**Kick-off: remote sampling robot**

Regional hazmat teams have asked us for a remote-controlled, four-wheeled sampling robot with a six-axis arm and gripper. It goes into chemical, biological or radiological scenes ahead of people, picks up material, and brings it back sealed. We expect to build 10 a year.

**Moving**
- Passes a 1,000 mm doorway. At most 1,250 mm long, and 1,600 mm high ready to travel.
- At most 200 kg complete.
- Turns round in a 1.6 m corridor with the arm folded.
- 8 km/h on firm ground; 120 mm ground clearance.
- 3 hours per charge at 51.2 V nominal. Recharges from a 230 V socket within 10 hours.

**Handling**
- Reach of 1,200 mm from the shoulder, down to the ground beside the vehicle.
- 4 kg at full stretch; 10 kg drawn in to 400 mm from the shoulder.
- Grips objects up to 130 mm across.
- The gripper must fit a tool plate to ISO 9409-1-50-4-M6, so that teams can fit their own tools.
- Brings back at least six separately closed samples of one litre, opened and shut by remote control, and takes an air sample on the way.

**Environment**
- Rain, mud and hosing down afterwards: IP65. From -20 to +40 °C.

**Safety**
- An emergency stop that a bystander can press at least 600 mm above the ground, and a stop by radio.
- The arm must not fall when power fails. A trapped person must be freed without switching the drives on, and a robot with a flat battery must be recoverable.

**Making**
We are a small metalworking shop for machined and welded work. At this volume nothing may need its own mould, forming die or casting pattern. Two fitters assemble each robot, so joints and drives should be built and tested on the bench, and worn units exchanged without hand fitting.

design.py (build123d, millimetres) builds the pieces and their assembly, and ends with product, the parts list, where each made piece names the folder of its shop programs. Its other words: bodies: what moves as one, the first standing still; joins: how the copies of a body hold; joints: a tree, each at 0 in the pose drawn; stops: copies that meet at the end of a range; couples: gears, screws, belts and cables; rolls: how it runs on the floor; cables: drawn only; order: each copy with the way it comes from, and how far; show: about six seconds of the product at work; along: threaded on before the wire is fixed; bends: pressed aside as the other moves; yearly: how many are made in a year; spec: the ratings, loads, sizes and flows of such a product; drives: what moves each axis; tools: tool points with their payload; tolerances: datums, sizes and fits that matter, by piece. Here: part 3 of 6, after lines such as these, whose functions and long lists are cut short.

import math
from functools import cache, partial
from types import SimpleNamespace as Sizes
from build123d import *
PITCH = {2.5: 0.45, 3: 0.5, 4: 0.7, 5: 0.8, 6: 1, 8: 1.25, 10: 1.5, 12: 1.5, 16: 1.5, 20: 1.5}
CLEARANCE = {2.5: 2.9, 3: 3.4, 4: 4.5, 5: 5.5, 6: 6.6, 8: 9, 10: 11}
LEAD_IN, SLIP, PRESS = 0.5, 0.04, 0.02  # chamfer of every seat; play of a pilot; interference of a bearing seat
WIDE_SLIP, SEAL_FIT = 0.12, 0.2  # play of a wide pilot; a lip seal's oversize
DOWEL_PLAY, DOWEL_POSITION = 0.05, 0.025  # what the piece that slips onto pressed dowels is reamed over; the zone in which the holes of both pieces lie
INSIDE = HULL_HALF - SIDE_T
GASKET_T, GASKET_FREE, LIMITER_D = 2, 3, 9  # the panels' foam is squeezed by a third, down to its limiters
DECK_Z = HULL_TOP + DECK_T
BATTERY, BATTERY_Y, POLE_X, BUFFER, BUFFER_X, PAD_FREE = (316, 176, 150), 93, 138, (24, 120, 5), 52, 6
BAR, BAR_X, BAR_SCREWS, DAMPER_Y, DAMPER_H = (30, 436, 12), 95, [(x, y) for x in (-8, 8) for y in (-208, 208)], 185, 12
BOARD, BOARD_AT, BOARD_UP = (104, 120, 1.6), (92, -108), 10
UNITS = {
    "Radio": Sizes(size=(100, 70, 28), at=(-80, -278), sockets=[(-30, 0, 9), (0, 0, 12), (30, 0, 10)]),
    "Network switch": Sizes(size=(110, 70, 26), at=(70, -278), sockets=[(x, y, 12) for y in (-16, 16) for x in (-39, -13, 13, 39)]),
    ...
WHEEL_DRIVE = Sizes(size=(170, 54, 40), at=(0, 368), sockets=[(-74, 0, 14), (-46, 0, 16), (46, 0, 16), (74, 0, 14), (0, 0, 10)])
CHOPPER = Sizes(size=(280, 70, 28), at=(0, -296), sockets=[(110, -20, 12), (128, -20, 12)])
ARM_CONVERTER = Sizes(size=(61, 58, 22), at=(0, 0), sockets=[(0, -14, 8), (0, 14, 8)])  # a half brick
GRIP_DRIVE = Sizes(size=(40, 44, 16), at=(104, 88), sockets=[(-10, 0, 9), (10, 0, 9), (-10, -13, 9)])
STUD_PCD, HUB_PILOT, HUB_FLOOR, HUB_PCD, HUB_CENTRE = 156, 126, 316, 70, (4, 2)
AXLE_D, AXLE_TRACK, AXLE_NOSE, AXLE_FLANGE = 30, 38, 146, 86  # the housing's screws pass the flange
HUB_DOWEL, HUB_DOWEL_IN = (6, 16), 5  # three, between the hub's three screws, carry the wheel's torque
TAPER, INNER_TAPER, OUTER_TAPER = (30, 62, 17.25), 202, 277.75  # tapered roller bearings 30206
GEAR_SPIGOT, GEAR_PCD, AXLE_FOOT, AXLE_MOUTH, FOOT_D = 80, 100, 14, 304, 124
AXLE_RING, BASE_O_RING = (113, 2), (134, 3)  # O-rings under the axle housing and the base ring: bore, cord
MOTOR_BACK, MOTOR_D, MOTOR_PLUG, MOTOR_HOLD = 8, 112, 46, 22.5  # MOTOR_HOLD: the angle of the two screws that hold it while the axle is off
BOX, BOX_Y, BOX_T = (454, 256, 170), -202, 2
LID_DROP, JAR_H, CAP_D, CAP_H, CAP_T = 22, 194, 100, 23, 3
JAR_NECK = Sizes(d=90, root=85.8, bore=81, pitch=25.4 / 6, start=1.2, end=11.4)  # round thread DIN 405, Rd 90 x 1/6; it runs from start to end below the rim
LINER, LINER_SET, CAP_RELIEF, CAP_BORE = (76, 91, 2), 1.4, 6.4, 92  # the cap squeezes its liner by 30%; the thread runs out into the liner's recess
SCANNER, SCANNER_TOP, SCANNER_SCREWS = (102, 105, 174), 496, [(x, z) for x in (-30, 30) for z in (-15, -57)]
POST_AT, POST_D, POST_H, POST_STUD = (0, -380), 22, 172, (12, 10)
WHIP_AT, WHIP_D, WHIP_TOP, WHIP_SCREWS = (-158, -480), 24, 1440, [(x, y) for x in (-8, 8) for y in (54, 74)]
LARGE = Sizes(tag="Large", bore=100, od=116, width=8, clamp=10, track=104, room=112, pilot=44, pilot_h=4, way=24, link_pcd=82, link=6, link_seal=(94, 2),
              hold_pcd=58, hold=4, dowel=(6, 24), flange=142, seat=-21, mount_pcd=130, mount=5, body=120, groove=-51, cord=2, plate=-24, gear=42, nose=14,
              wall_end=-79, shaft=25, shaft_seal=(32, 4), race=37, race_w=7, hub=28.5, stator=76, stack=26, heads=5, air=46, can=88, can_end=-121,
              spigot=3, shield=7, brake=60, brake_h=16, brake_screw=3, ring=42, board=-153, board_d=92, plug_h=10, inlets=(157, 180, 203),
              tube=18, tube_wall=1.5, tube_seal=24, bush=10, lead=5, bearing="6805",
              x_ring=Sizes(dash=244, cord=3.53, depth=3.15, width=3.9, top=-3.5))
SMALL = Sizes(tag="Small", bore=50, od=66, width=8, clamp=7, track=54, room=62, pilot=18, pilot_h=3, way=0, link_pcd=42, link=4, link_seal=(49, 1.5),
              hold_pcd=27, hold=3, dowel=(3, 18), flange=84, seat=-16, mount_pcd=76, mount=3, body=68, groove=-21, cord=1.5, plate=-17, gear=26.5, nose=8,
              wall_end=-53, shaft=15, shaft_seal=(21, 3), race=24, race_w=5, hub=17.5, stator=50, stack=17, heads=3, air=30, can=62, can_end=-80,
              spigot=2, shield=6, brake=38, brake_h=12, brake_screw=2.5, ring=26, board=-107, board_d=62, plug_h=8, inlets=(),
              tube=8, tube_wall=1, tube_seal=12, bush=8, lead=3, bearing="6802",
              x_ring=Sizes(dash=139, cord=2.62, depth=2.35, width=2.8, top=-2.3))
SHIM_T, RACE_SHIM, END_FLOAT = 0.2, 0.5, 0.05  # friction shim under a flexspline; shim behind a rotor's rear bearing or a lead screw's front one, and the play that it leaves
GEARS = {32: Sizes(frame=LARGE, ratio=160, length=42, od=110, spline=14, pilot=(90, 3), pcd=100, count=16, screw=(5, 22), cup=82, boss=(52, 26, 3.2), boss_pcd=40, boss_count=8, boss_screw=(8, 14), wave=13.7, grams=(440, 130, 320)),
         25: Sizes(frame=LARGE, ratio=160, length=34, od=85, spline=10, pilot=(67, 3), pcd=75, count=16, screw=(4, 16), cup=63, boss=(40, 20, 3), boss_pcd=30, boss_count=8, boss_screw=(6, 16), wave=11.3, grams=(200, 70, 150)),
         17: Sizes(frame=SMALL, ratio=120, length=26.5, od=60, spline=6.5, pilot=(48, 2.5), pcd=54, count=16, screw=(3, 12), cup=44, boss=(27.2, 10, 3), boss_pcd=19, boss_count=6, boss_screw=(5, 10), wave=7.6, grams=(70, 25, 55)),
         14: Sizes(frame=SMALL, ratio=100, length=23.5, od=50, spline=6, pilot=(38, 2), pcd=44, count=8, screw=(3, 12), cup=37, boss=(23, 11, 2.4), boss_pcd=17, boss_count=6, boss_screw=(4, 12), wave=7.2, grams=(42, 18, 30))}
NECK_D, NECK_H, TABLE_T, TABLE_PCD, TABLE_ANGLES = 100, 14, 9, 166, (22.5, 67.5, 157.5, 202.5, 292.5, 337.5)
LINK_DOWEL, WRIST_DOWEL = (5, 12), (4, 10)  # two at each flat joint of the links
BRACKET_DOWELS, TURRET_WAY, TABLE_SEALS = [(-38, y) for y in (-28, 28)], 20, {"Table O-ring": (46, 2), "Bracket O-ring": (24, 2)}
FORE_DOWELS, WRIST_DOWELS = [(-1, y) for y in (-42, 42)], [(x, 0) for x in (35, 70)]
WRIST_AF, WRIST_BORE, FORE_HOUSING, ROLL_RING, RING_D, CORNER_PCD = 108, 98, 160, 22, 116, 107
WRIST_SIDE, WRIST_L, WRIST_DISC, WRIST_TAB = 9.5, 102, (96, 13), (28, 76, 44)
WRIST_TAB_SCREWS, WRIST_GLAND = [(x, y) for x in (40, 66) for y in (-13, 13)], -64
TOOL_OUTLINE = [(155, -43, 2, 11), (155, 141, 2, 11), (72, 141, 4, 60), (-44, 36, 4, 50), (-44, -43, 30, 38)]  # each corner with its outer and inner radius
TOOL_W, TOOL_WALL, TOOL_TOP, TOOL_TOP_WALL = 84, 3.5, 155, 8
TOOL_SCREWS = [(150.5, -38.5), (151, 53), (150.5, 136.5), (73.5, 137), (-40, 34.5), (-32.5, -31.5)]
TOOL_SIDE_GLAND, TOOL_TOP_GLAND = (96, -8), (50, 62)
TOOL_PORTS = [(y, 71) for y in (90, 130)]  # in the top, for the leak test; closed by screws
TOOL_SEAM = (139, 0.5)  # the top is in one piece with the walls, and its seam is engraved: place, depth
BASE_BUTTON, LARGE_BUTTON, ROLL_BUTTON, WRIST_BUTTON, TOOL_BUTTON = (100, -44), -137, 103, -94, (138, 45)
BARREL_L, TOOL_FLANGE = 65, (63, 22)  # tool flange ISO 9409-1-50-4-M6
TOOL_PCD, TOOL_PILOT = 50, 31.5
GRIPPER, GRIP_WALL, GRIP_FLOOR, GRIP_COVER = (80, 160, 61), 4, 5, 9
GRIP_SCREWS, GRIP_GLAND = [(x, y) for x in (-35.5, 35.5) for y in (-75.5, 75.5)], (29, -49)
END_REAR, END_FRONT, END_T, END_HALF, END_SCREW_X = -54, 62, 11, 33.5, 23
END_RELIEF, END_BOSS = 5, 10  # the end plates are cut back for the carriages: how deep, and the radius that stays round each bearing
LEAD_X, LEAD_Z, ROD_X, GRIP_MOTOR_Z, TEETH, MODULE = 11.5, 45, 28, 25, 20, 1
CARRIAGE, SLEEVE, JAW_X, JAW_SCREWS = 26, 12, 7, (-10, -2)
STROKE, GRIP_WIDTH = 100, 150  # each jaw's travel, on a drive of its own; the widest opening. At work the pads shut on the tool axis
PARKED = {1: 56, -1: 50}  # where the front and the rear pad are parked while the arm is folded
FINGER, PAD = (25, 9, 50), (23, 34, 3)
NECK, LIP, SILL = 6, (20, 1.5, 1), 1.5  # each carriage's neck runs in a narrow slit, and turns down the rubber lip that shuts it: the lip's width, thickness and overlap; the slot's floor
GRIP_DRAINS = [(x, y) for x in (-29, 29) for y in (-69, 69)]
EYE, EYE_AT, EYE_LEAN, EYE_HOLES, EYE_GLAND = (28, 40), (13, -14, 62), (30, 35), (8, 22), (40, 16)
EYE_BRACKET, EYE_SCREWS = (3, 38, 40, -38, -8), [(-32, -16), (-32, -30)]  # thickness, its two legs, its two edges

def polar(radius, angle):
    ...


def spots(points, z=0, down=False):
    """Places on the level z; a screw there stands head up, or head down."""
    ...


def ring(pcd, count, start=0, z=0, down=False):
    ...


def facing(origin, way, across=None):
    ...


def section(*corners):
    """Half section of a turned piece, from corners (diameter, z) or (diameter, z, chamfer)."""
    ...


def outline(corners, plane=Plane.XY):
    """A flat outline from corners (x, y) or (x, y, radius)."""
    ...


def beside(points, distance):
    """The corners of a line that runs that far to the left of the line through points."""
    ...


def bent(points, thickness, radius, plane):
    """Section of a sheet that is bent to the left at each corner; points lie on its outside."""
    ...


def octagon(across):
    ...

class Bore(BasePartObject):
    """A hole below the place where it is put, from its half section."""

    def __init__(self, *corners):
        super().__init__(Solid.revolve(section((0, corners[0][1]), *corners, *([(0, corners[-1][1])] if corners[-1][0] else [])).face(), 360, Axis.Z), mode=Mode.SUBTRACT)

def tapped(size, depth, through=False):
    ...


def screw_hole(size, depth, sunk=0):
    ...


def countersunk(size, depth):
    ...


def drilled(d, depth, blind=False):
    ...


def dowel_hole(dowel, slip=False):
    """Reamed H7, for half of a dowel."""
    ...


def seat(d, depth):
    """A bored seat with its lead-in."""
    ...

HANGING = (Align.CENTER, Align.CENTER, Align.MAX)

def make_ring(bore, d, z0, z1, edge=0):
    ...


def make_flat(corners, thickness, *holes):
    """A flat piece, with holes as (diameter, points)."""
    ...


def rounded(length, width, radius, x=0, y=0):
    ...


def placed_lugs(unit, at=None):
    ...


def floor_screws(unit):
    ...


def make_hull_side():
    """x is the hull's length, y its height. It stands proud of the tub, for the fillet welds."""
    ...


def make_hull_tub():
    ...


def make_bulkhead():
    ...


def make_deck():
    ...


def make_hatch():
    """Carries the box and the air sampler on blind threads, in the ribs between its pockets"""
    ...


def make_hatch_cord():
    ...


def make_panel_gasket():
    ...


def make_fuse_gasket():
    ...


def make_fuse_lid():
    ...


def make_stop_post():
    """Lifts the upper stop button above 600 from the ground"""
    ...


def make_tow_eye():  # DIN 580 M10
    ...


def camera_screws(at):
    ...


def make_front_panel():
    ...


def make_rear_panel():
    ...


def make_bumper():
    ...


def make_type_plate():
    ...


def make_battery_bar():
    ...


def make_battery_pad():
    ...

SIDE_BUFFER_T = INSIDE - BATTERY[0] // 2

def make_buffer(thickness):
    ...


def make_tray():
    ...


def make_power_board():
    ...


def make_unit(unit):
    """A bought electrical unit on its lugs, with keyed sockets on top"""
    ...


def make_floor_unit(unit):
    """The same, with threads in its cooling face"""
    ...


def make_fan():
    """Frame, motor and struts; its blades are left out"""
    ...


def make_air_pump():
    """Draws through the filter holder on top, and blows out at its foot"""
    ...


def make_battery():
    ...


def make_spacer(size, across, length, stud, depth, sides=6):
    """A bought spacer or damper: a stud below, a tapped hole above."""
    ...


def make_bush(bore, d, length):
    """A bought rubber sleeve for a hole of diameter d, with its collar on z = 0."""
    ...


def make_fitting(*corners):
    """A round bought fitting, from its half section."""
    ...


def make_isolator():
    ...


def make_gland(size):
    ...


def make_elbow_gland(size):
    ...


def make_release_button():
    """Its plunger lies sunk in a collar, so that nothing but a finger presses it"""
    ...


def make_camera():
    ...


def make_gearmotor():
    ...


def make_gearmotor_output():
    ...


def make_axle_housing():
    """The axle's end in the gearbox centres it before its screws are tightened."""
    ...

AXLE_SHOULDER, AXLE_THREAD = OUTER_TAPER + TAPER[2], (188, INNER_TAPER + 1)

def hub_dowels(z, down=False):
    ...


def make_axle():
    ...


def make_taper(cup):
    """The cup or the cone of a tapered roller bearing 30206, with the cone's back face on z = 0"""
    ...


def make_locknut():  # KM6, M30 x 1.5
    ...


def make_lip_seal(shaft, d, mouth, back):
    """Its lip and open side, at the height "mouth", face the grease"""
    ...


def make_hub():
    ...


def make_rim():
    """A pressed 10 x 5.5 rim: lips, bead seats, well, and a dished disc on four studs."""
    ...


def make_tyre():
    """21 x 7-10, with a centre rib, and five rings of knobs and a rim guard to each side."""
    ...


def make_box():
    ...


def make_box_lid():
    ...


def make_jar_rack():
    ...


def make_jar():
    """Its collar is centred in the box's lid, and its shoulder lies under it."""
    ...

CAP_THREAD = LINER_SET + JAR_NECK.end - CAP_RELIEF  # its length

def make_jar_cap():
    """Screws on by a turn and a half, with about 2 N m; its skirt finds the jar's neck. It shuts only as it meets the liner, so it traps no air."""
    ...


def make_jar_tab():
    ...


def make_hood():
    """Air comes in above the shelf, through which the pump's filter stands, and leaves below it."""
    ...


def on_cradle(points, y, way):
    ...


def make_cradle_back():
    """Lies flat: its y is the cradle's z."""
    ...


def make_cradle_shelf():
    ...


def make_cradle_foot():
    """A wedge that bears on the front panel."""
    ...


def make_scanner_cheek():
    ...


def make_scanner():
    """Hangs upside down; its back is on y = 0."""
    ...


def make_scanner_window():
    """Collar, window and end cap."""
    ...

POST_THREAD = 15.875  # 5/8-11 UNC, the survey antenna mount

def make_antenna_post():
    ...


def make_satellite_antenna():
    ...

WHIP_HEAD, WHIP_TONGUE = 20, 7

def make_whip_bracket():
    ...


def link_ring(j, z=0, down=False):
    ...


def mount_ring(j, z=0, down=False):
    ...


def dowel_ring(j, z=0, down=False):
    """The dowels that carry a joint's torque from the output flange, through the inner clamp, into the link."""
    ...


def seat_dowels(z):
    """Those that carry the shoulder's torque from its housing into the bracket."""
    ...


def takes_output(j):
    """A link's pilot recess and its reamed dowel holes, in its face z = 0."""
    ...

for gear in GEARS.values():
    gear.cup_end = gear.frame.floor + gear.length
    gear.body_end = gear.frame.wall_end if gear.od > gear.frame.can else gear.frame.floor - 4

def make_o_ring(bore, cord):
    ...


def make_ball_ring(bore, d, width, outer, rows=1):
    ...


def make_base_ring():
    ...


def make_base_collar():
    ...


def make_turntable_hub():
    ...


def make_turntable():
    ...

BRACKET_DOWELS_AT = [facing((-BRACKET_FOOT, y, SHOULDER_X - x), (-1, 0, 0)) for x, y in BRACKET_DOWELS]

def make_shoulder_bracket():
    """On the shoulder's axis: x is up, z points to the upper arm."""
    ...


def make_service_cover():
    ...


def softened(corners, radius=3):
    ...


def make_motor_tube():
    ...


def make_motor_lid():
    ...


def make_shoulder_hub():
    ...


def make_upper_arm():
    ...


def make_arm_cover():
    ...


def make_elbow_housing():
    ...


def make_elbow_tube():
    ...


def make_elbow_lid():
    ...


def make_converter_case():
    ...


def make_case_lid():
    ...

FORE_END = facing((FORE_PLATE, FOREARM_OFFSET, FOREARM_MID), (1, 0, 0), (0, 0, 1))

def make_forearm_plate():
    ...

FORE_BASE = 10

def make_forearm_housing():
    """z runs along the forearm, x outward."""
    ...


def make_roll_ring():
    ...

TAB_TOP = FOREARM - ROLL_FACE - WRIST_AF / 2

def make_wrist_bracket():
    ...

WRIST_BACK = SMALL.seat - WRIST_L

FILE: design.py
WRIST_LID_SCREWS = [polar(CORNER_PCD / 2, 22.5 + 90 * k) for k in range(4)]
WRIST_DOWELS_AT = [facing((-WRIST_AF / 2, y, WRIST_SIDE - x), (-1, 0, 0)) for x, y in WRIST_DOWELS]
WRIST_GLAND_AT = facing((*polar(WRIST_AF / 2, 135), WRIST_GLAND), (*polar(1, 135), 0))
WRIST_BUTTON_AT = facing((0, WRIST_AF / 2, WRIST_BUTTON), (0, 1, 0))


def make_wrist_housing():
    """On the pitch axis: x runs along the forearm, z points to the tool housing."""
    with BuildPart() as piece:
        extrude(outline(softened(octagon(WRIST_AF)), Plane.XY.offset(SMALL.seat)), WRIST_L, dir=(0, 0, -1))
        with BuildSketch(Plane.XY.offset(WRIST_BACK)) as room:
            Circle(WRIST_BORE / 2)
            with Locations((-41, 0)):
                Rectangle(20, WRIST_AF, align=(Align.MAX, Align.CENTER), mode=Mode.SUBTRACT)
            fillet(room.vertices().filter_by(lambda v: v.X < 0), 14)
        extrude(amount=WRIST_L - 14, mode=Mode.SUBTRACT)
        with Locations((0, 0, SMALL.seat)):
            seat(SMALL.body, 14)
        with Locations(*mount_ring(SMALL, SMALL.seat)):
            tapped(SMALL.mount, 10)
        with Locations(*spots(WRIST_LID_SCREWS, WRIST_BACK, down=True)):
            tapped(3, 9)
        with Locations(*[facing((-WRIST_AF / 2, y, WRIST_SIDE - x), (-1, 0, 0)) for x, y in WRIST_TAB_SCREWS]):
            tapped(5, 9.5)
        with Locations(*WRIST_DOWELS_AT):
            dowel_hole(WRIST_DOWEL, slip=True)
        with Locations(WRIST_GLAND_AT):
            tapped(16, 9, through=True)
        with Locations(WRIST_BUTTON_AT):
            tapped(12, 7, through=True)
    return piece.part


WRIST_LID_T = 4


def make_wrist_lid():
    return make_flat(softened(octagon(WRIST_AF)), WRIST_LID_T, (CLEARANCE[3], WRIST_LID_SCREWS), (16, [(0, 0)]))


TOOL_COVER_T, TOOL_FLOOR, TOOL_HUB, TOOL_HUB_END = 4, 4, 10, 32
TOOL_FACE = facing((TOOL_TOP, 0, TOOL_W / 2), (1, 0, 0), (0, 0, -1))
TOOL_TOP_GLAND_AT = facing((TOOL_TOP, *TOOL_TOP_GLAND), (1, 0, 0))
TOOL_PORTS_AT = [facing((TOOL_TOP, *at), (1, 0, 0)) for at in TOOL_PORTS]
BARREL_SCREWS = [polar(SMALL.mount_pcd / 2, 45 + 90 * k) for k in range(4)]


def make_tool_housing():
    """On the pitch axis: x runs along the tool, z across."""
    depth = TOOL_W - TOOL_COVER_T
    inner = beside([TOOL_OUTLINE[-1], *TOOL_OUTLINE, TOOL_OUTLINE[0]], TOOL_WALL)[1:-1]
    room = [(min(x, TOOL_TOP - TOOL_TOP_WALL), y, c[3]) for (x, y), c in zip(inner, TOOL_OUTLINE)]
    (xa, ya), (xb, yb) = inner[2], inner[3]
    deep = [*room[:3], (TOOL_HUB_END, ya + (yb - ya) * (TOOL_HUB_END - xa) / (xb - xa), 11), (TOOL_HUB_END, inner[4][1], 11)]
    with BuildPart() as piece:
        extrude(outline([c[:3] for c in TOOL_OUTLINE]), depth, dir=(0, 0, 1))
        extrude(outline(room, Plane.XY.offset(TOOL_HUB)), depth, dir=(0, 0, 1), mode=Mode.SUBTRACT)
        extrude(outline(deep, Plane.XY.offset(TOOL_FLOOR)), TOOL_HUB - TOOL_FLOOR, dir=(0, 0, 1), mode=Mode.SUBTRACT)
        seam, deepest = TOOL_SEAM
        extrude(outline([(seam - deepest, 0), (seam + deepest, 0), (seam, deepest)], Plane.XZ), TOOL_TOP, both=True, mode=Mode.SUBTRACT)
        takes_output(SMALL)
        with Locations(*link_ring(SMALL, TOOL_HUB)):
            screw_hole(SMALL.link, TOOL_HUB)
        with Locations(*spots(TOOL_SCREWS, depth)):
            tapped(3, 9)
        with Locations((*TOOL_SIDE_GLAND, TOOL_FLOOR)):
            tapped(16, TOOL_FLOOR, through=True)
        with Locations(TOOL_TOP_GLAND_AT):
            tapped(12, TOOL_TOP_WALL, through=True)
        with Locations(*TOOL_PORTS_AT):
            tapped(4, TOOL_TOP_WALL + 4, through=True)
        with Locations(TOOL_FACE):
            seat(SMALL.body, TOOL_TOP_WALL + 4)
            with Locations(*spots(BARREL_SCREWS)):
                tapped(3, TOOL_TOP_WALL, through=True)
    return piece.part


def make_tool_cover():
    return make_flat([c[:3] for c in TOOL_OUTLINE], TOOL_COVER_T, (CLEARANCE[3], TOOL_SCREWS), (4, placed_lugs(GRIP_DRIVE)), (12, [TOOL_BUTTON]))


def make_tool_barrel():
    j = SMALL
    with BuildPart() as piece:
        revolve(section((j.body, BARREL_L, 1), (j.flange, BARREL_L, LEAD_IN), (j.flange, 0, LEAD_IN), (j.body - SLIP, 0), (j.body - SLIP, -3, LEAD_IN), (j.body - 4, -3), (j.body - 4, 8), (j.body, 8)), Axis.Z)
        with Locations(*mount_ring(j, BARREL_L)):
            tapped(j.mount, 10)
        with Locations(*spots(BARREL_SCREWS, BARREL_L)):
            screw_hole(3, BARREL_L, sunk=BARREL_L - 10)
    return piece.part


TOOL_DOWEL, TOOL_DOWEL_IN = (0, TOOL_PCD / 2), 12


def make_tool_flange():
    d, t = TOOL_FLANGE
    with BuildPart() as piece:
        revolve(section((0, 0), (d, 0, 1), (d, t, LEAD_IN), (TOOL_PILOT, t, LEAD_IN), (TOOL_PILOT, t - 5), (0, t - 5)), Axis.Z)
        takes_output(SMALL)
        with Locations(*link_ring(SMALL, t)):
            screw_hole(SMALL.link, t, sunk=t - 10)
        with Locations(*ring(TOOL_PCD, 4, 45, t)):
            tapped(6, 11)
        with Locations((*TOOL_DOWEL, t)):
            drilled(6, TOOL_DOWEL_IN + 1.5, blind=True)  # it lies over the joint's O-ring, which needs the whole face
    return piece.part


# ---------------------------------------------------------------- gripper
GRIP_TOP = GRIPPER[2] + GRIP_COVER
END_RIM = END_T - END_RELIEF
END_SCREWS = [(x, y) for x in (-END_SCREW_X, END_SCREW_X) for y in (END_REAR - END_T + END_RIM / 2, END_FRONT + END_T - END_RIM / 2)]
CARRIAGE_TOP, SLIT = GRIPPER[2] + SILL + 0.5, NECK + 1
JAW_BAR = 11
TRAVEL, SLIT_Y = END_FRONT - END_REAR, (END_FRONT + END_REAR) / 2
GUIDE_L = TRAVEL + 2 * END_RELIEF
REARMOST = {1: 0, -1: STROKE - GRIP_WIDTH}  # where each pad's stroke begins
PAD_AHEAD = {side: y + STROKE / 2 - SLIT_Y for side, y in REARMOST.items()}  # of its carriage's middle
CARRIAGE_Y = {side: y - PAD_AHEAD[side] for side, y in PARKED.items()}
# The camera's bracket: x points away from the gripper's wall, z leans to the front
EYE_FRAME = facing((-GRIPPER[0] / 2, *EYE_AT[1:]), (0, *polar(1, 90 - EYE_LEAN[0])), (-1, 0, 0))
ON_BRACKET = Pos(EYE_AT[0], 0, 0) * Rot(0, -EYE_LEAN[1], 0) * Pos(0, 0, -EYE[1])
EYE_SIDE = [facing((0, -EYE[0] / 2, z), (0, -1, 0)) for z in EYE_HOLES]
EYE_WALL = [facing((0, y, z), (1, 0, 0)) for y, z in EYE_SCREWS]
EYE_GLAND_AT = facing((-GRIPPER[0] / 2, *EYE_GLAND), (-1, 0, 0))


def make_gripper_body():
    with BuildPart() as piece:
        extrude(outline(rounded(*GRIPPER[:2], 2)), GRIPPER[2], dir=(0, 0, 1))
        extrude(outline(rounded(GRIPPER[0] - 2 * GRIP_WALL, GRIPPER[1] - 2 * GRIP_WALL, 9), Plane.XY.offset(GRIP_FLOOR)), GRIPPER[2], dir=(0, 0, 1), mode=Mode.SUBTRACT)
        revolve(section((0, 0), (TOOL_PILOT - SLIP, 0), (TOOL_PILOT - SLIP, -4, LEAD_IN), (0, -4)), Axis.Z)
        with Locations(*ring(TOOL_PCD, 4, 45, GRIP_FLOOR)):
            screw_hole(6, GRIP_FLOOR)
        with Locations((*TOOL_DOWEL, GRIP_FLOOR)):
            drilled(6.1, GRIP_FLOOR)
        with Locations((*GRIP_GLAND, GRIP_FLOOR)):
            tapped(12, GRIP_FLOOR, through=True)
        with Locations(*spots(GRIP_DRAINS, GRIP_FLOOR)):
            drilled(7, GRIP_FLOOR)
        with Locations(*spots(GRIP_SCREWS, GRIPPER[2])):
            tapped(3, 9)
        with Locations(*[EYE_FRAME * at for at in EYE_WALL]):
            tapped(4, GRIP_WALL, through=True)
        with Locations(EYE_GLAND_AT):
            tapped(12, GRIP_WALL, through=True)
    return piece.part


def make_wrist_camera():
    side, length = EYE
    with BuildPart() as piece:
        extrude(outline(rounded(side, side, 4)), length, dir=(0, 0, 1))
        with Locations((0, 0, length)):
            Bore((20, 0), (18, -2), (11, -2), (11, -1), (0, -0.2))
            with Locations(*ring(28, 4, 45)):
                drilled(3.5, 1)
        Cylinder(4, 8, align=HANGING)
        with Locations(*EYE_SIDE):
            drilled(3, 6)
    return piece.part


def make_camera_bracket():
    t, out, along, z0, z1 = EYE_BRACKET
    with BuildPart() as piece:
        extrude(bent([(out, -EYE[0] / 2), (0, -EYE[0] / 2), (0, -along)], t, t, Plane.XY.offset(z0)), z1 - z0, dir=(0, 0, 1))
        with Locations(*[ON_BRACKET * at * Pos(0, 0, t) for at in EYE_SIDE]):
            screw_hole(3, t)
        with Locations(*[at * Pos(0, 0, t) for at in EYE_WALL]):
            screw_hole(4, t)
    return piece.part


def make_lip(side):
    """Drawn as it lies round the neck; what the neck turns down is left out"""
    width, t, overlap = LIP
    edge = JAW_X - SLIT / 2 - overlap
    with BuildPart() as piece:
        with BuildSketch():
            with Locations((edge + width / 2, 0)):
                Rectangle(width, GUIDE_L)
            with Locations((edge, side * (CARRIAGE_Y[side] - SLIT_Y))):
                RectangleRounded(2 * (JAW_X + NECK / 2 - edge), CARRIAGE + 0.4, NECK / 2, mode=Mode.SUBTRACT)
        extrude(amount=-t)
    return piece.part


def make_gripper_cover():
    """Each jaw slides in its own slot, with a slit in its floor; the front jaw's slot goes on to the end."""
    width, length, _ = GRIPPER
    with BuildPart() as piece:
        extrude(outline(rounded(width, length, 2)), GRIP_COVER, dir=(0, 0, 1))
        for side, beyond in ((-1, 0), (1, length / 2)):
            slot = rounded(JAW_BAR + 0.4, GUIDE_L + 12 + beyond, 3.5, side * JAW_X, SLIT_Y + beyond / 2)
            extrude(outline(slot, Plane.XY.offset(SILL)), GRIP_COVER, dir=(0, 0, 1), mode=Mode.SUBTRACT)
        with BuildSketch():
            with Locations((-JAW_X, SLIT_Y), (JAW_X, SLIT_Y)):
                SlotOverall(GUIDE_L + 1, SLIT, rotation=90)
        extrude(amount=SILL, mode=Mode.SUBTRACT)
        with Locations(*spots(GRIP_SCREWS + END_SCREWS, GRIP_COVER)):
            screw_hole(3, GRIP_COVER, sunk=4)
    return piece.part


# Double-row angular contact bearing 30/6, at the rear in N7. It takes the screw's thrust: 300 N at the stated grip, 470 N at the motor's rated torque and 1000 N at its peak.
LEAD_RACE, LEAD_SEAT, LEAD_WAY = (6, 17, 9), 16.985, 13
FRONT_SEAT = (LEAD_RACE[1] + PRESS, LEAD_RACE[2] + END_FLOAT + RACE_SHIM)  # the front bearing slides in its seat, and a shim behind it sets the screw's end play: diameter, depth
ROD_D, ROD_SEAT, ROD_THREAD = 8, 2.5, 15
GRIP_MOTOR_SCREWS = [polar(8.5, angle) for angle in (45, 225)]


def make_end_plate(rear):
    """Lies flat with its inner face up; its y is the gripper's z"""
    low = GRIP_MOTOR_Z - 11 if rear else LEAD_Z - 12
    boss_x, boss_top = LEAD_X + END_BOSS, LEAD_Z + END_BOSS
    with BuildPart() as piece:
        extrude(outline([(END_HALF, low, 3), (END_HALF, GRIPPER[2]), (-END_HALF, GRIPPER[2]), (-END_HALF, low, 3)], Plane.XY.offset(-END_RELIEF)), END_RIM, dir=(0, 0, -1))
        extrude(outline([(boss_x, low), (boss_x, boss_top, END_BOSS), (-boss_x, boss_top, END_BOSS), (-boss_x, low)]), END_RELIEF, dir=(0, 0, -1))
        with Locations((-LEAD_X, LEAD_Z), (LEAD_X, LEAD_Z)):
            seat(*((LEAD_SEAT, LEAD_RACE[2]) if rear else FRONT_SEAT))
            drilled(LEAD_WAY, END_T)
        with Locations((-ROD_X, LEAD_Z), (ROD_X, LEAD_Z)):
            drilled(ROD_D, END_RELIEF + ROD_SEAT)
            with Locations(*spots([(0, 0)], -END_T, down=True)):
                countersunk(4, END_T)
        with Locations(*[facing((x, GRIPPER[2], END_RIM / 2 - END_T), (0, 1, 0)) for x in (-END_SCREW_X, END_SCREW_X)]):
            tapped(3, 8)
        if rear:
            with Locations((-LEAD_X, GRIP_MOTOR_Z), (LEAD_X, GRIP_MOTOR_Z)):
                drilled(8, END_T)
                with Locations(*spots(GRIP_MOTOR_SCREWS, -END_T, down=True)):
                    countersunk(3, END_T)
    return piece.part


GEAR_AT, GEAR_W, GEAR_HUB, GEAR_FLAT = -END_T - 0.5, 4, 6, 2.4  # along the lead screw, from the rear end plate's inner face


ROD_ENDS = [*spots([(0, 0)], -ROD_SEAT, down=True), Pos(0, 0, GUIDE_L + ROD_SEAT)]


def make_guide_rod():
    """8 f7. It also ties the end plates together against the screws' thrust"""
    with BuildPart() as piece:
        revolve(section((0, -ROD_SEAT), (ROD_D - 0.03, -ROD_SEAT, LEAD_IN), (ROD_D - 0.03, GUIDE_L + ROD_SEAT, LEAD_IN), (0, GUIDE_L + ROD_SEAT)), Axis.Z)
        with Locations(*ROD_ENDS):
            tapped(4, ROD_THREAD)
    return piece.part


def make_lead_screw():  # M8 x 1.25, which locks itself
    d, tail, end = LEAD_RACE[0] + PRESS / 4, LEAD_RACE[0] - SLIP, GEAR_AT - GEAR_W - GEAR_HUB
    with BuildPart() as piece:
        revolve(section((0, end), (tail, end, LEAD_IN), (tail, -LEAD_RACE[2] - 1), (d, -LEAD_RACE[2] - 0.5), (d, 0), (8, 0, 0.3), (8, TRAVEL, 0.3), (d, TRAVEL), (d, TRAVEL + LEAD_RACE[2], LEAD_IN), (0, TRAVEL + LEAD_RACE[2])), Axis.Z)
        with Locations((0, GEAR_FLAT, end)):
            Box(8, 2, GEAR_HUB + 1, align=(Align.CENTER, Align.MIN, Align.MIN), mode=Mode.SUBTRACT)
    return piece.part


BACKLASH, SET_SCREW_AT = 0.08, GEAR_AT - GEAR_W - GEAR_HUB / 2


def make_gear():
    pitch_r = MODULE * TEETH / 2
    base, tip, root = pitch_r * math.cos(math.radians(20)), pitch_r + MODULE, pitch_r - 1.25 * MODULE

    def involute(r):
        angle = math.acos(base / r)
        return math.degrees(math.tan(angle) - angle)

    def half_tooth(r):
        return 90 / TEETH - math.degrees(BACKLASH / 2 / pitch_r) + involute(pitch_r) - involute(max(r, base))
    radii = [base, (base + tip) / 2, tip]
    with BuildPart() as piece:
        with BuildSketch(Plane.XY.offset(GEAR_AT)):
            with BuildLine():
                for a in (360 * k / TEETH for k in range(TEETH)):
                    for side in (-1, 1):
                        Line(polar(root, a + side * half_tooth(root)), polar(base, a + side * half_tooth(base)))
                        ThreePointArc(*[polar(r, a + side * half_tooth(r)) for r in radii])
                    ThreePointArc(*[polar(tip, a + side * half_tooth(tip)) for side in (-1, 0, 1)])
                    ThreePointArc(polar(root, a + half_tooth(root)), polar(root, a + 180 / TEETH), polar(root, a + 360 / TEETH - half_tooth(root)))
            make_face()
        extrude(amount=-GEAR_W)
        with Locations((0, 0, GEAR_AT)):
            Cylinder(7.5, GEAR_W + GEAR_HUB, align=HANGING)
            drilled(LEAD_RACE[0], GEAR_W + GEAR_HUB)
        with Locations(facing((0, 7.5, SET_SCREW_AT), (0, 1, 0))):
            tapped(3, 6, through=True)
    return piece.part


GRIP_MOTOR, GRIP_PLUG = (22, 88), 9


def make_grip_motor():
    with BuildPart() as piece:
        revolve(section((0, 12), (6.1, 12), (6.1, 0), (GRIP_MOTOR[0], 0, LEAD_IN), (*GRIP_MOTOR, 1), (0, GRIP_MOTOR[1])), Axis.Z)
        with Locations((LEAD_X - GRIP_GLAND[0] + 2, 0, GRIP_MOTOR[1] - 1)):
            Box(14, 9, GRIP_PLUG - 1, align=HANGING)
        with Locations(*spots(GRIP_MOTOR_SCREWS, down=True)):
            drilled(3, 6)
    return piece.part


def make_grip_motor_shaft():
    end = GEAR_AT - GEAR_W - GEAR_HUB
    with BuildPart() as piece:
        revolve(section((0, end), (5.98, end, LEAD_IN), (5.98, 11.9), (0, 11.9)), Axis.Z)
        with Locations((0, GEAR_FLAT, end)):
            Box(8, 2, GEAR_HUB + 1, align=(Align.CENTER, Align.MIN, Align.MIN), mode=Mode.SUBTRACT)
    return piece.part


NUT_L = 15
NUT_FACE, NECK_FOOT = facing((LEAD_X, NUT_L / 2, LEAD_Z), (0, 1, 0)), LEAD_Z + END_BOSS + 0.5


def make_carriage():
    """The sleeve on the rod and the neck are longer than the nut: at the stroke's ends they pass the bearings"""
    inner, sleeve, outer, low = JAW_X - JAW_BAR / 2, ROD_X - SLEEVE / 2, ROD_X + SLEEVE / 2, LEAD_Z - SLEEVE / 2
    with BuildPart() as piece:
        for x0, x1, length in ((inner, sleeve, NUT_L), (sleeve, outer, CARRIAGE)):
            extrude(outline([(x0, low), (x1, low), (x1, NECK_FOOT), (x0, NECK_FOOT)], Plane.XZ), length / 2, both=True)
        with BuildSketch(Plane.XY.offset(NECK_FOOT)):
            with Locations((JAW_X, 0)):
                SlotOverall(CARRIAGE - 0.2, NECK, rotation=90)
        extrude(amount=CARRIAGE_TOP - NECK_FOOT)
        with Locations(facing((ROD_X, CARRIAGE / 2, LEAD_Z), (0, 1, 0))):
            drilled(ROD_D, CARRIAGE)
        with Locations(NUT_FACE):
            tapped(8, NUT_L, through=True)
        for y in JAW_SCREWS:
            with Locations((JAW_X, y, CARRIAGE_TOP)):
                tapped(3, 9, through=abs(y) > NUT_L / 2)
    return piece.part


PAD_Z = GRIP_TOP + FINGER[2] - PAD[1] / 2 - 1


def make_jaw(front):
    """Its origin is its carriage's. The front jaw reaches out on a long bar; the rear jaw stands turned half round."""
    width, t, height = FINGER
    root = (PAD_AHEAD[1] if front else -PAD_AHEAD[-1]) + PAD[2]
    heel, tail = root + t, JAW_SCREWS[0] - 5
    side, tip = Plane.YZ.offset(JAW_X + JAW_BAR / 2), GRIP_TOP + height
    with BuildPart() as piece:
        extrude(outline([(tail, CARRIAGE_TOP), (heel, CARRIAGE_TOP), (heel, tip, 2), (root, tip, 2), (root, GRIP_TOP, 3.5), (tail, GRIP_TOP)], side), JAW_BAR, dir=(-1, 0, 0))
        extrude(outline([(heel, GRIP_TOP + 3.5), (heel, tip, 2), (root, tip, 2), (root, GRIP_TOP + 3.5)], side), width, dir=(-1, 0, 0))
        with Locations(*spots([(JAW_X, y) for y in JAW_SCREWS], GRIP_TOP)):
            countersunk(3, GRIP_TOP - CARRIAGE_TOP)
    return piece.part


def make_pad():
    return make_flat(rounded(*PAD[:2], 2), PAD[2])


# ---------------------------------------------------------------- what the drawings hold closely
def dowelled(holes, *datums, size="H7", position=DOWEL_POSITION):
    """A piece's dowel holes, closely placed; its datums are the face on which it seats and, if it has one, its register."""
    return {"general": "ISO 2768-mK", "datums": [list(at) for at in datums],
            "features": [{"at": [round(v, 3) for v in (at * Pos(0, 0, -2)).position], "size": size, "position": position} for at in holes]}


def dowelled_link(j, *more, **bands):
    return dowelled([*dowel_ring(j, down=True), *more], (j.link_pcd / 2, 0, 0), (j.pilot / 2, 0, j.pilot_h / 2), **bands)


SHOULDER_SEAT = (0, LARGE.mount_pcd / 2, LARGE.seat)
TOLERANCES = {
    "Axle": dowelled(hub_dowels(HUB_FLOOR + 2), (0, HUB_PCD / 2, HUB_FLOOR + 2), (0, (AXLE_FLANGE - SLIP) / 2, HUB_FLOOR), size=[-0.012, 0.012]),  # H7, and as much under for the hardening that follows
    "Hub": dowelled(hub_dowels(HUB_FLOOR + 2, down=True), (0, HUB_PCD / 2, HUB_FLOOR + 2), (0, AXLE_FLANGE / 2, HUB_FLOOR + 1)),
    **{f"Output flange {size}": dowelled(dowel_ring(j, -j.clamp - 2), (j.link_pcd / 2, 0, -j.clamp - 2), (j.bore / 2, 0, j.race_end + 2)) for size, g in GEARS.items() for j in [g.frame]},
    **{f"{j.tag} inner clamp": dowelled(dowel_ring(j), (j.link_pcd / 2, 0, 0), ((j.pilot - SLIP) / 2, 0, j.pilot_h / 2)) for j in (LARGE, SMALL)},
    "Turntable hub": dowelled_link(LARGE),
    "Turntable": dowelled(spots(BRACKET_DOWELS, TABLE_T), (0, TABLE_PCD / 2, TABLE_T)),
    "Shoulder bracket": dowelled([*seat_dowels(LARGE.seat), *BRACKET_DOWELS_AT], SHOULDER_SEAT, (0, LARGE.body / 2, LARGE.seat - 5)),
    "Joint housing 32": dowelled(seat_dowels(LARGE.front), SHOULDER_SEAT, (0, (LARGE.body - WIDE_SLIP) / 2, LARGE.seat - 5)),
    "Shoulder hub": dowelled_link(LARGE),
    "Forearm plate": dowelled_link(LARGE, *[FORE_END * at for at in spots(FORE_DOWELS)], position=0.04),  # the longest of these pieces
    "Forearm housing": dowelled(spots(FORE_DOWELS, FORE_BASE), (0, 0, 0)),
    "Wrist bracket": dowelled_link(SMALL, *spots(WRIST_DOWELS, TAB_TOP)),
    "Wrist housing": dowelled(WRIST_DOWELS_AT, (-WRIST_AF / 2, 0, SMALL.seat - WRIST_L / 2)),
    "Tool housing": dowelled_link(SMALL),
    "Tool flange": dowelled_link(SMALL),
}


# ---------------------------------------------------------------- the list of pieces
GREEN, BLACK, BRIGHT, STEEL, RUBBER = "#69704b paint", "black plastic", "aluminium", "stainless steel", "black rubber"
MILLED, SHEET = "aluminium 6061-T6", "aluminium 5052-H32"
PIECES, MAKERS = {}, {}


def made(name, maker, material=MILLED, finish=GREEN, **more):
    PIECES[name], MAKERS[name] = {"folder": name.lower().replace(" ", "_"), "material": material, "finish": finish, **more}, maker


def bought(name, maker, what, grams=None, finish=None, material=None, threads=None):
    entry = {"bought": what, "grams": grams, "finish": finish, "material": material, "threads": threads}
    PIECES[name], MAKERS[name] = {k: v for k, v in entry.items() if v}, maker


def thread(d, places, depth, male=False, pitch=None):
    return [{"male": male, "d": d, "pitch": pitch or PITCH[d], "from": list(at.position), "to": list((at * Pos(0, 0, -depth)).position)} for at in places]


HEADS = {"ISO4762": {2.5: (4.5, 2), 3: (5.5, 2.5), 4: (7, 3), 5: (8.5, 4), 6: (10, 5), 8: (13, 6), 10: (16, 8)},
         "ISO7380": {3: (5.7, 2), 4: (7.6, 2.5), 5: (9.5, 3), 6: (10.5, 4)}, "ISO10642": {3: (6.72, 2), 4: (8.96, 2.5), 5: (11.2, 3), 6: (13.44, 4)}}
KINDS = {"Cap": "ISO4762", "Button": "ISO7380", "Countersunk": "ISO10642"}


def make_screw(standard, d, length):
    across, key = HEADS[standard][d]
    top = {"ISO4762": d, "ISO7380": 0.55 * d, "ISO10642": 0}[standard]
    head = {"ISO4762": [(d, 0), (across, 0), (across, top, 0.1 * d)], "ISO10642": [(d, (d - across) / 2), (across, 0)],
            "ISO7380": [(d, 0), (across, 0), (across, 0.15 * top), (0.9 * across, 0.4 * top), (0.68 * across, 0.76 * top), (1.25 * key, top)]}[standard]
    with BuildPart() as piece:
        revolve(section((0, -length), (d, -length, min(0.12 * d, 0.6)), *head, (0, top)), Axis.Z)
        with BuildSketch(Plane.XY.offset(top)):
            RegularPolygon(key / 2, 6, major_radius=False)
        extrude(amount=-0.55 * (top or 0.7 * d), mode=Mode.SUBTRACT)
    return piece.part


def make_dowel(d, length):
    return make_fitting((0, 0), (d, 0, 0.1 * d), (d, length, 0.1 * d), (0, length))


def make_set_screw(d, length):
    return make_fitting((0, -length), (d, -length, 0.12 * d), (d, 0), (d / 2, 0), (d / 2, -d / 2), (0, -d / 2))


def make_nut(d, across, height, collar=0):
    """With a collar, it has a nylon insert."""
    with BuildPart() as piece:
        with BuildSketch():
            RegularPolygon(across / 2, 6, major_radius=False)
        extrude(amount=height)
        if collar:
            revolve(section((0, height), (0.94 * across, height), (0.8 * across, height + collar), (0, height + collar)), Axis.Z)
        with Locations((0, 0, height + collar)):
            drilled(d, height + collar)
    return piece.part

for name, maker in {"Deck": make_deck, "Hatch": make_hatch, "Fuse lid": make_fuse_lid, "Front panel": make_front_panel, "Rear panel": make_rear_panel, "Hull side": make_hull_side, "Axle housing": make_axle_housing,
                    "Base collar": make_base_collar, "Turntable hub": make_turntable_hub, "Turntable": make_turntable, "Shoulder bracket": make_shoulder_bracket,
                    "Service cover": make_service_cover, "Motor tube": make_motor_tube, "Motor lid": make_motor_lid, "Shoulder hub": make_shoulder_hub, "Upper arm": make_upper_arm,
                    "Arm cover": make_arm_cover, "Elbow housing": make_elbow_housing, "Elbow tube": make_elbow_tube, "Elbow lid": make_elbow_lid, "Converter case": make_converter_case,
                    "Case lid": make_case_lid, "Forearm plate": make_forearm_plate, "Forearm housing": make_forearm_housing, "Roll ring": make_roll_ring, "Wrist bracket": make_wrist_bracket,
                    "Wrist housing": make_wrist_housing, "Wrist lid": make_wrist_lid, "Tool housing": make_tool_housing, "Tool cover": make_tool_cover, "Tool barrel": make_tool_barrel,
                    "Tool flange": make_tool_flange, "Gripper body": make_gripper_body, "Gripper cover": make_gripper_cover}.items():
    made(name, maker)
for name, maker in {"Hull tub": make_hull_tub, "Bulkhead": make_bulkhead, "Sample box": make_box, "Sample box lid": make_box_lid, "Jar tab": make_jar_tab, "Camera bracket": make_camera_bracket}.items():
    made(name, maker, SHEET)
for name, maker in {"Bumper": make_bumper, "Type plate": make_type_plate, "Battery bar": make_battery_bar, "Hub": make_hub, "Cradle back": make_cradle_back,
                    "Cradle shelf": make_cradle_shelf, "Cradle foot": make_cradle_foot, "Scanner cheek": make_scanner_cheek, "Base ring": make_base_ring,
                    "Rear end plate": partial(make_end_plate, True), "Front end plate": partial(make_end_plate, False)}.items():
    made(name, maker, finish=BRIGHT)
made("Tray", make_tray, SHEET, BRIGHT)
made("Whip bracket", make_whip_bracket, "aluminium 7075-T6", BRIGHT)
made("Panel gasket", make_panel_gasket, "foam", RUBBER)  # closed-cell EPDM
made("Fuse gasket", make_fuse_gasket, "foam", RUBBER)
made("Battery pad", make_battery_pad, "foam", RUBBER)
made("Battery buffer", partial(make_buffer, BUFFER[2]), "rubber EPDM", RUBBER)
made("Side buffer", partial(make_buffer, SIDE_BUFFER_T), "rubber EPDM", RUBBER)
made("Jaw pad", make_pad, "rubber EPDM", RUBBER)
made("Power board", make_power_board, "FR4", "green plastic")
made("Sampler hood", make_hood, "PA12")
made("Stop post", make_stop_post, "PA12", "yellow paint")
made("Jar rack", make_jar_rack, "PP", BLACK)
for name, finish in (("Jar cap", "#2458b8 plastic"), ("Grey jar cap", "#8c8f84 plastic")):
    made(name, make_jar_cap, "acetal (POM)", finish, folder="jar_cap", threads=thread(JAR_NECK.d, [Pos(0, 0, -CAP_RELIEF)], CAP_THREAD, pitch=JAR_NECK.pitch))
made("Axle", make_axle, "alloy steel 42CrMo4", "blackened steel", threads=thread(AXLE_D, [Pos(0, 0, AXLE_THREAD[1])], AXLE_THREAD[1] - AXLE_THREAD[0], True, 1.5))
made("Antenna post", make_antenna_post, threads=thread(POST_THREAD, [Pos(0, 0, POST_H + 20)], 16, True, 25.4 / 11) + thread(POST_STUD[0], [Pos(0, 0, -3)], POST_STUD[1] - 3, True))
made("Lead screw", make_lead_screw, "stainless steel 303", STEEL, threads=thread(8, [Pos(0, 0, TRAVEL)], TRAVEL, True))
made("Gear", make_gear, "stainless steel 303", STEEL)
made("Bronze gear", make_gear, "phosphor bronze", "bronze")
made("Carriage", make_carriage, "phosphor bronze", "bronze", threads=thread(8, [NUT_FACE], NUT_L))
made("Front jaw", partial(make_jaw, True), "aluminium 7075-T6")
made("Rear jaw", partial(make_jaw, False), "aluminium 7075-T6")

WHEEL = "ATV wheel: tubeless tyre 21x7-10 on a steel rim 10x5.5, 4/156, with valve"
GEARMOTOR = "brushless gear motor 48 V 920 W 4000 rpm 2.2 N m, two-stage planetary 40:1, splined hollow output, 3 N m spring brake 24 V 11 W, Hall sensors and encoder"
LIDAR = "planar laser scanner 24 V 10 W, IP67, Ethernet"
GRIP_GEARMOTOR = "DC gear motor 24 V 20 W, planetary 16:1, 0.35 N m at 500 rpm, with encoder, IP67"
bought("Tyre", make_tyre, WHEEL, 4700, "#3a3836 rubber", "rubber")
bought("Rim", make_rim, WHEEL, 2700, "#1c1e1c paint", "steel")
bought("Valve", partial(make_fitting, (0, -4), (15, -4), (15, -2.6), (11.4, -2.6), (11.4, 0.4), (14, 0.6), (9, 14), (7.5, 14), (7.5, 30, 1), (0, 30)), WHEEL, 10, RUBBER, "rubber")
bought("Wheel gearmotor", make_gearmotor, GEARMOTOR, 5700, "black paint", "steel", thread(8, ring(GEAR_PCD, 4, 45, INSIDE), 14) + thread(4, ring(GEAR_PCD, 4, MOTOR_HOLD, INSIDE), 12))
bought("Wheel gearmotor output", make_gearmotor_output, GEARMOTOR, 230, "steel", "steel")
bought("Taper cup", partial(make_taper, True), "tapered roller bearing 30206, 30 x 62 x 17.25", 80, "steel", "steel")
bought("Taper cone", partial(make_taper, False), "tapered roller bearing 30206, 30 x 62 x 17.25", 150, "steel", "steel")
bought("Axle seal", partial(make_lip_seal, AXLE_TRACK, TAPER[1], AXLE_MOUTH - 7, AXLE_MOUTH), "radial shaft seal DIN 3760 A 38 x 62 x 7", 20, RUBBER, "rubber NBR")
bought("Axle nut", make_locknut, "self-locking bearing nut KM6, M30 x 1.5", 43, "steel", "steel", thread(AXLE_D, [Pos()], 7, pitch=1.5))
bought("Tow eye", make_tow_eye, "eye bolt DIN 580 M10", 110, STEEL, "stainless steel", thread(10, [Pos()], 17, True))
bought("Wheel nut", partial(make_nut, 10, 16, 8.4, 3), "ISO7040 M10")
bought("Tab nut", partial(make_nut, 4, 7, 3.2, 1.8), "ISO10511 M4")
bought("Hatch cord", make_hatch_cord, "O-ring cord 4, spliced to a ring", material="rubber EPDM", finish=RUBBER)
for name, (bore, cord) in (("Axle O-ring", AXLE_RING), ("Base O-ring", BASE_O_RING), *TABLE_SEALS.items()):
    bought(name, partial(make_o_ring, bore, cord), f"ORING {bore}x{cord}", material="rubber EPDM")
bought("Limiter", partial(make_ring, 5.3, LIMITER_D, 0, GASKET_T), "spacer ring 5.3 x 9 x 2", finish=STEEL, material="stainless steel")
bought("Battery", make_battery, "LiFePO4 battery module 25.6 V 50 Ah with BMS, internal fuse, thermistors, heater and handle", 13000, BLACK, "ABS")
bought("Damper", partial(make_spacer, 5, 20, DAMPER_H, 7, 7, 0), "vibration damper 20 x 12, M5 male and female", 14, RUBBER, "steel", thread(5, [Pos()], 7, True) + thread(5, [Pos(0, 0, DAMPER_H)], 7))
bought("Board spacer", partial(make_spacer, 3, 5, BOARD_UP, 4, 7), "hex spacer M3 x 10, male and female", 2, "brass", "brass", thread(3, [Pos()], 4, True) + thread(3, [Pos(0, 0, BOARD_UP)], 7))
bought("Box post", partial(make_spacer, 5, 10, BOX[2] - BOX_T, 7, 12), "hex spacer M5 x 168, male and female", 40, BRIGHT, "aluminium", thread(5, [Pos()], 7, True) + thread(5, [Pos(0, 0, BOX[2] - BOX_T)], 12))
CONTACTOR = "DC contactor 80 V 150 A with mirror contact and precharge, coil 24 V 2 W"
for name, what, grams, finish in (("Radio", "IP mesh radio 2.4 GHz, 12 V 12 W", 350, BLACK), ("Network switch", "Ethernet switch with PoE, 24 V 15 W", 350, BLACK),
                                  ("Safety relay", "two-channel safety relay 24 V, category 3 PL d, with monitored manual reset, contactor feedback, and instant and delayed force-guided contacts for 6 A", 260, "yellow plastic"),
                                  ("Stop receiver", "radio emergency stop receiver 24 V 2 W, 868 MHz, PL d, two stop contacts and a reset contact", 180, BLACK),
                                  ("Computer", "fanless computer with inertial unit and satellite receiver, 24 V 25 W", 900, "black paint"), ("Charger", "fan-cooled battery charger 230 V to 58.4 V 7 A, 400 W, fused, with cut-out and interlock contact", 1600, BRIGHT),
                                  ("Converter", "DC-DC converter 36 to 75 V in, 24 V 200 W", 350, BRIGHT), ("Main fuse", "covered fuse holder with 125 A 80 V fuse and touch-proof plugs", 130, BLACK),
                                  ("Contactor", CONTACTOR, 420, BLACK), ("Second contactor", CONTACTOR, 420, BLACK), ("Bus block", "covered bus block 80 V 150 A with three rails (battery plus, drive plus, minus) and branch fuses", 300, BLACK)):
    bought(name, partial(make_unit, UNITS[name]), what, grams, finish, "ABS" if finish.endswith("plastic") else "aluminium")
for name, unit, what, grams in (("Wheel drive", WHEEL_DRIVE, "dual brushless drive 48 V, 2 x 60 A peak, CAN, safe torque off and brake control, with an input to release the brakes", 600),
                                ("Brake chopper", CHOPPER, "brake chopper 61 V 45 A with resistor, 400 W on its mounting face, 2.5 kW for 20 s, with thermal switch", 850)):
    bought(name, partial(make_floor_unit, unit), what, grams, "black paint", "aluminium", thread(5, spots(floor_screws(unit), down=True), 10))
bought("Fan", make_fan, "fan 60 x 60 x 25, 24 V 3 W", 70, BLACK, "PBT-GF30")
bought("Stop aerial", partial(make_fitting, (0, -14), (12, -14), (12, 0), (42, 0), (42, 18, 6), (0, 18)), "puck antenna 868 MHz on an M12 stud, IP67", 40, BLACK, "ASA", thread(12, [Pos()], 14, True))
bought("Air pump", make_air_pump, "air sampling pump 12 V 6 W with filter holder, IP65", 450, BLACK, "ABS")
bought("Arm converter", partial(make_unit, ARM_CONVERTER), "half-brick DC-DC converter 36 to 75 V in, 24 V 200 W", 160, BRIGHT, "aluminium")
bought("Gripper drive", partial(make_unit, GRIP_DRIVE), "DC motor drive 24 V 6 A, two channels, CAN", 40, BLACK, "ABS")
bought("Isolator", make_isolator, "battery isolator switch 80 V 150 A, IP67", 220, "red plastic", "PA6")
bought("Stop button", partial(make_fitting, (0, -44), (19, -44), (19, -12), (22, -12), (22, 0), (30, 0), (30, 12, 1), (22, 12), (22, 18), (40, 18, 1), (40, 30, 5), (0, 30)), "emergency stop button 22 mm, two NC contacts 24 V, IP67", 60, "red plastic", "PA6", thread(22, [Pos()], 12, True, 1.5))
bought("Mains inlet", partial(make_fitting, (0, -24), (17, -24), (17, -12), (20, -12), (20, 0), (30, 0), (30, 4), (27, 4), (27, 22, 2), (0, 22)), "sealed mains inlet 230 V 10 A with earth and cap, M20", 40, BLACK, "PA6", thread(20, [Pos()], 12, True))
for name, d in (("Stop button nut", 22), ("Mains inlet nut", 20)):
    bought(name, partial(make_nut, d, d + 5, 5), f"panel nut M{d} x 1.5", 3, BLACK, "PA6", thread(d, [Pos(0, 0, 5)], 5, pitch=1.5))
bought("Vent", partial(make_fitting, (0, -8), (12, -8), (12, 0), (18, 0), (18, 4), (15, 4), (15, 14, 1), (0, 14)), "membrane vent M12", 16, "nickel", "brass", thread(12, [Pos()], 8, True))
for name in ("Sensor port", "Brake release socket"):
    bought(name, partial(make_fitting, (0, -14), (9, -14), (9, -8), (12, -8), (12, 0), (18, 0), (18, 4), (15, 4), (15, 16, 1), (0, 16)), "M12 panel socket with cap", 18, "nickel", "brass", thread(12, [Pos()], 8, True))
bought("Earth stud", partial(make_fitting, (0, -4), (4, -4), (4, 0), (9, 0), (9, 3), (8, 3), (8, 11), (4, 11), (4, 14), (0, 14)), "earth stud M4 with toothed washer, ring terminal and nuts", 5, "brass", "brass", thread(4, [Pos()], 4, True))
bought("Cable bush", partial(make_bush, 11, 14, 13), "cable grommet 11", finish=RUBBER, material="rubber EPDM")
for size, straight, elbow, grams in ((12, "Gland", "Elbow gland", 10), (16, "Harness gland", "Harness elbow gland", 16)):
    bought(straight, partial(make_gland, size), f"GLAND M{size}", finish="#5f5a3a plastic")
    bought(elbow, partial(make_elbow_gland, size), f"elbow cable gland M{size}, IP68", grams, "#5f5a3a plastic", "PA6-GF30", thread(size, [Pos()], 4, True))
bought("Release button", make_release_button, "guarded push button M12, momentary, 24 V 2 A, IP67", 8, BLACK, "aluminium", thread(12, [Pos()], 6, True))
bought("Camera", make_camera, "camera with infrared lamps, PoE 4 W, IP67", 120, "#2a2d28 paint", "aluminium", thread(4, spots(camera_screws((0, 0)), down=True), 8))
bought("Wrist camera", make_wrist_camera, "wide-angle camera with infrared lamps, PoE 3 W, IP67", 55, "#2a2d28 paint", "aluminium", thread(3, EYE_SIDE, 6))
bought("Scanner", make_scanner, LIDAR, 850, "#e4e4e0 paint", "aluminium", thread(5, on_cradle(SCANNER_SCREWS, 0, 1), 10))
bought("Scanner window", make_scanner_window, LIDAR, 250, "#1e1512 plastic", "PC")
for name, finish in (("Scanner data plug", "#b9d8bd plastic"), ("Scanner supply plug", BLACK)):
    bought(name, partial(make_fitting, (0, 0), (15, 0), (15, 14), (12, 14), (14, 18), (13, 40), (8, 52), (0, 52)), LIDAR, 20, finish, "PA6")
bought("Satellite antenna", make_satellite_antenna, "satellite navigation antenna 5 V, TNC, 5/8-11 mount", 300, "white plastic", "ASA", thread(POST_THREAD, [Pos(0, 0, 24)], 24, pitch=25.4 / 11))
WHIP_L = WHIP_TOP - DECK_Z - WHIP_TONGUE
bought("Whip antenna", partial(make_fitting, (0, -56), (18, -56), (18, -WHIP_HEAD), (20, -WHIP_HEAD), (20, 0), (WHIP_D + 2, 0), (WHIP_D + 2, 30), (WHIP_D, 32), (WHIP_D - 3, WHIP_L - 26), (WHIP_D - 1, WHIP_L - 26), (WHIP_D - 1, WHIP_L, 4), (0, WHIP_L)),
       "glass-fibre antenna 2.4 GHz, with N socket, surge arrester and plug", 450, "#77795c paint", "PA6-GF30", thread(20, [Pos()], WHIP_HEAD, True))
bought("Antenna plug", partial(make_fitting, (0, -56), (12, -56), (12, -76), (17, -76, 1), (17, -124, 1), (11, -124), (11, -142), (16, -142, 1), (16, -168), (10, -196), (0, -196)),
       "glass-fibre antenna 2.4 GHz, with N socket, surge arrester and plug", 160, "nickel", "brass")
bought("Jar", make_jar, "square wide-mouth sample jar 1 l, screw neck Rd 90 x 1/6", 105, "white plastic", "HDPE",
       thread(JAR_NECK.d, [Pos(0, 0, JAR_H - JAR_NECK.start)], JAR_NECK.end - JAR_NECK.start, True, JAR_NECK.pitch))
bought("Cap liner", partial(make_ring, *LINER[:2], -LINER[2], 0), "PTFE-faced foam liner ring 76 x 91 x 2", 1, "white plastic", "foam")
bought("Grip motor", make_grip_motor, GRIP_GEARMOTOR, 180, "steel", "steel", thread(3, spots(GRIP_MOTOR_SCREWS, down=True), 6))
bought("Grip motor shaft", make_grip_motor_shaft, GRIP_GEARMOTOR, 6, "steel", "steel")
for outer, name in enumerate(("Screw bearing inner", "Screw bearing outer")):
    bought(name, partial(make_ball_ring, *LEAD_RACE, outer, 2), "stainless sealed double-row angular contact ball bearing S30/6-2RS, 6 x 17 x 9, C0 1.4 kN", 8 if outer else 3, STEEL, "stainless steel")
bought("Screw bearing shim", partial(make_ring, LEAD_WAY, LEAD_RACE[1] - 0.2, 0, RACE_SHIM), f"outer ring shim for bearing 30/6, picked from a set to leave {END_FLOAT} of play", finish=STEEL, material="stainless steel")
bought("Guide rod", make_guide_rod, "hardened and ground stainless shaft 8 f7, cut to length, both ends tapped M4", 49, STEEL, "stainless steel", thread(4, ROD_ENDS, ROD_THREAD))
LIPS = {1: "Wiper lip", -1: "Rear wiper lip"}
for side, name in LIPS.items():
    bought(name, partial(make_lip, side), "self-adhesive wiper strip 20 x 1.5, cut to length", finish=RUBBER, material="rubber NBR")
bought("Set screw", partial(make_set_screw, 3, 5), "ISO4026 M3x5")
bought("Tool dowel", partial(make_dowel, 6, 16), "ISO2338 6x16")
for name, (d, length) in (("Link dowel", LINK_DOWEL), ("Wrist dowel", WRIST_DOWEL), ("Hub dowel", HUB_DOWEL)):
    bought(name, partial(make_dowel, d, length), f"ISO2338 {d}x{length}")

JOINT_UNITS = {"Large": Sizes(motor="frameless brushless motor 76 x 26, 48 V 200 W, 2 N m", stator=495, rotor=155, roller=(75, 85), brake="spring-applied brake 24 V 8 W, 2 N m", brake_g=(270, 40), drive="10 A", through="30 A", drive_g=80),
               "Small": Sizes(motor="frameless brushless motor 50 x 17, 48 V 75 W, 0.55 N m", stator=125, rotor=42, roller=(38, 42), brake="spring-applied brake 24 V 5 W, 0.6 N m", brake_g=(75, 12), drive="4 A", through="15 A", drive_g=25)}
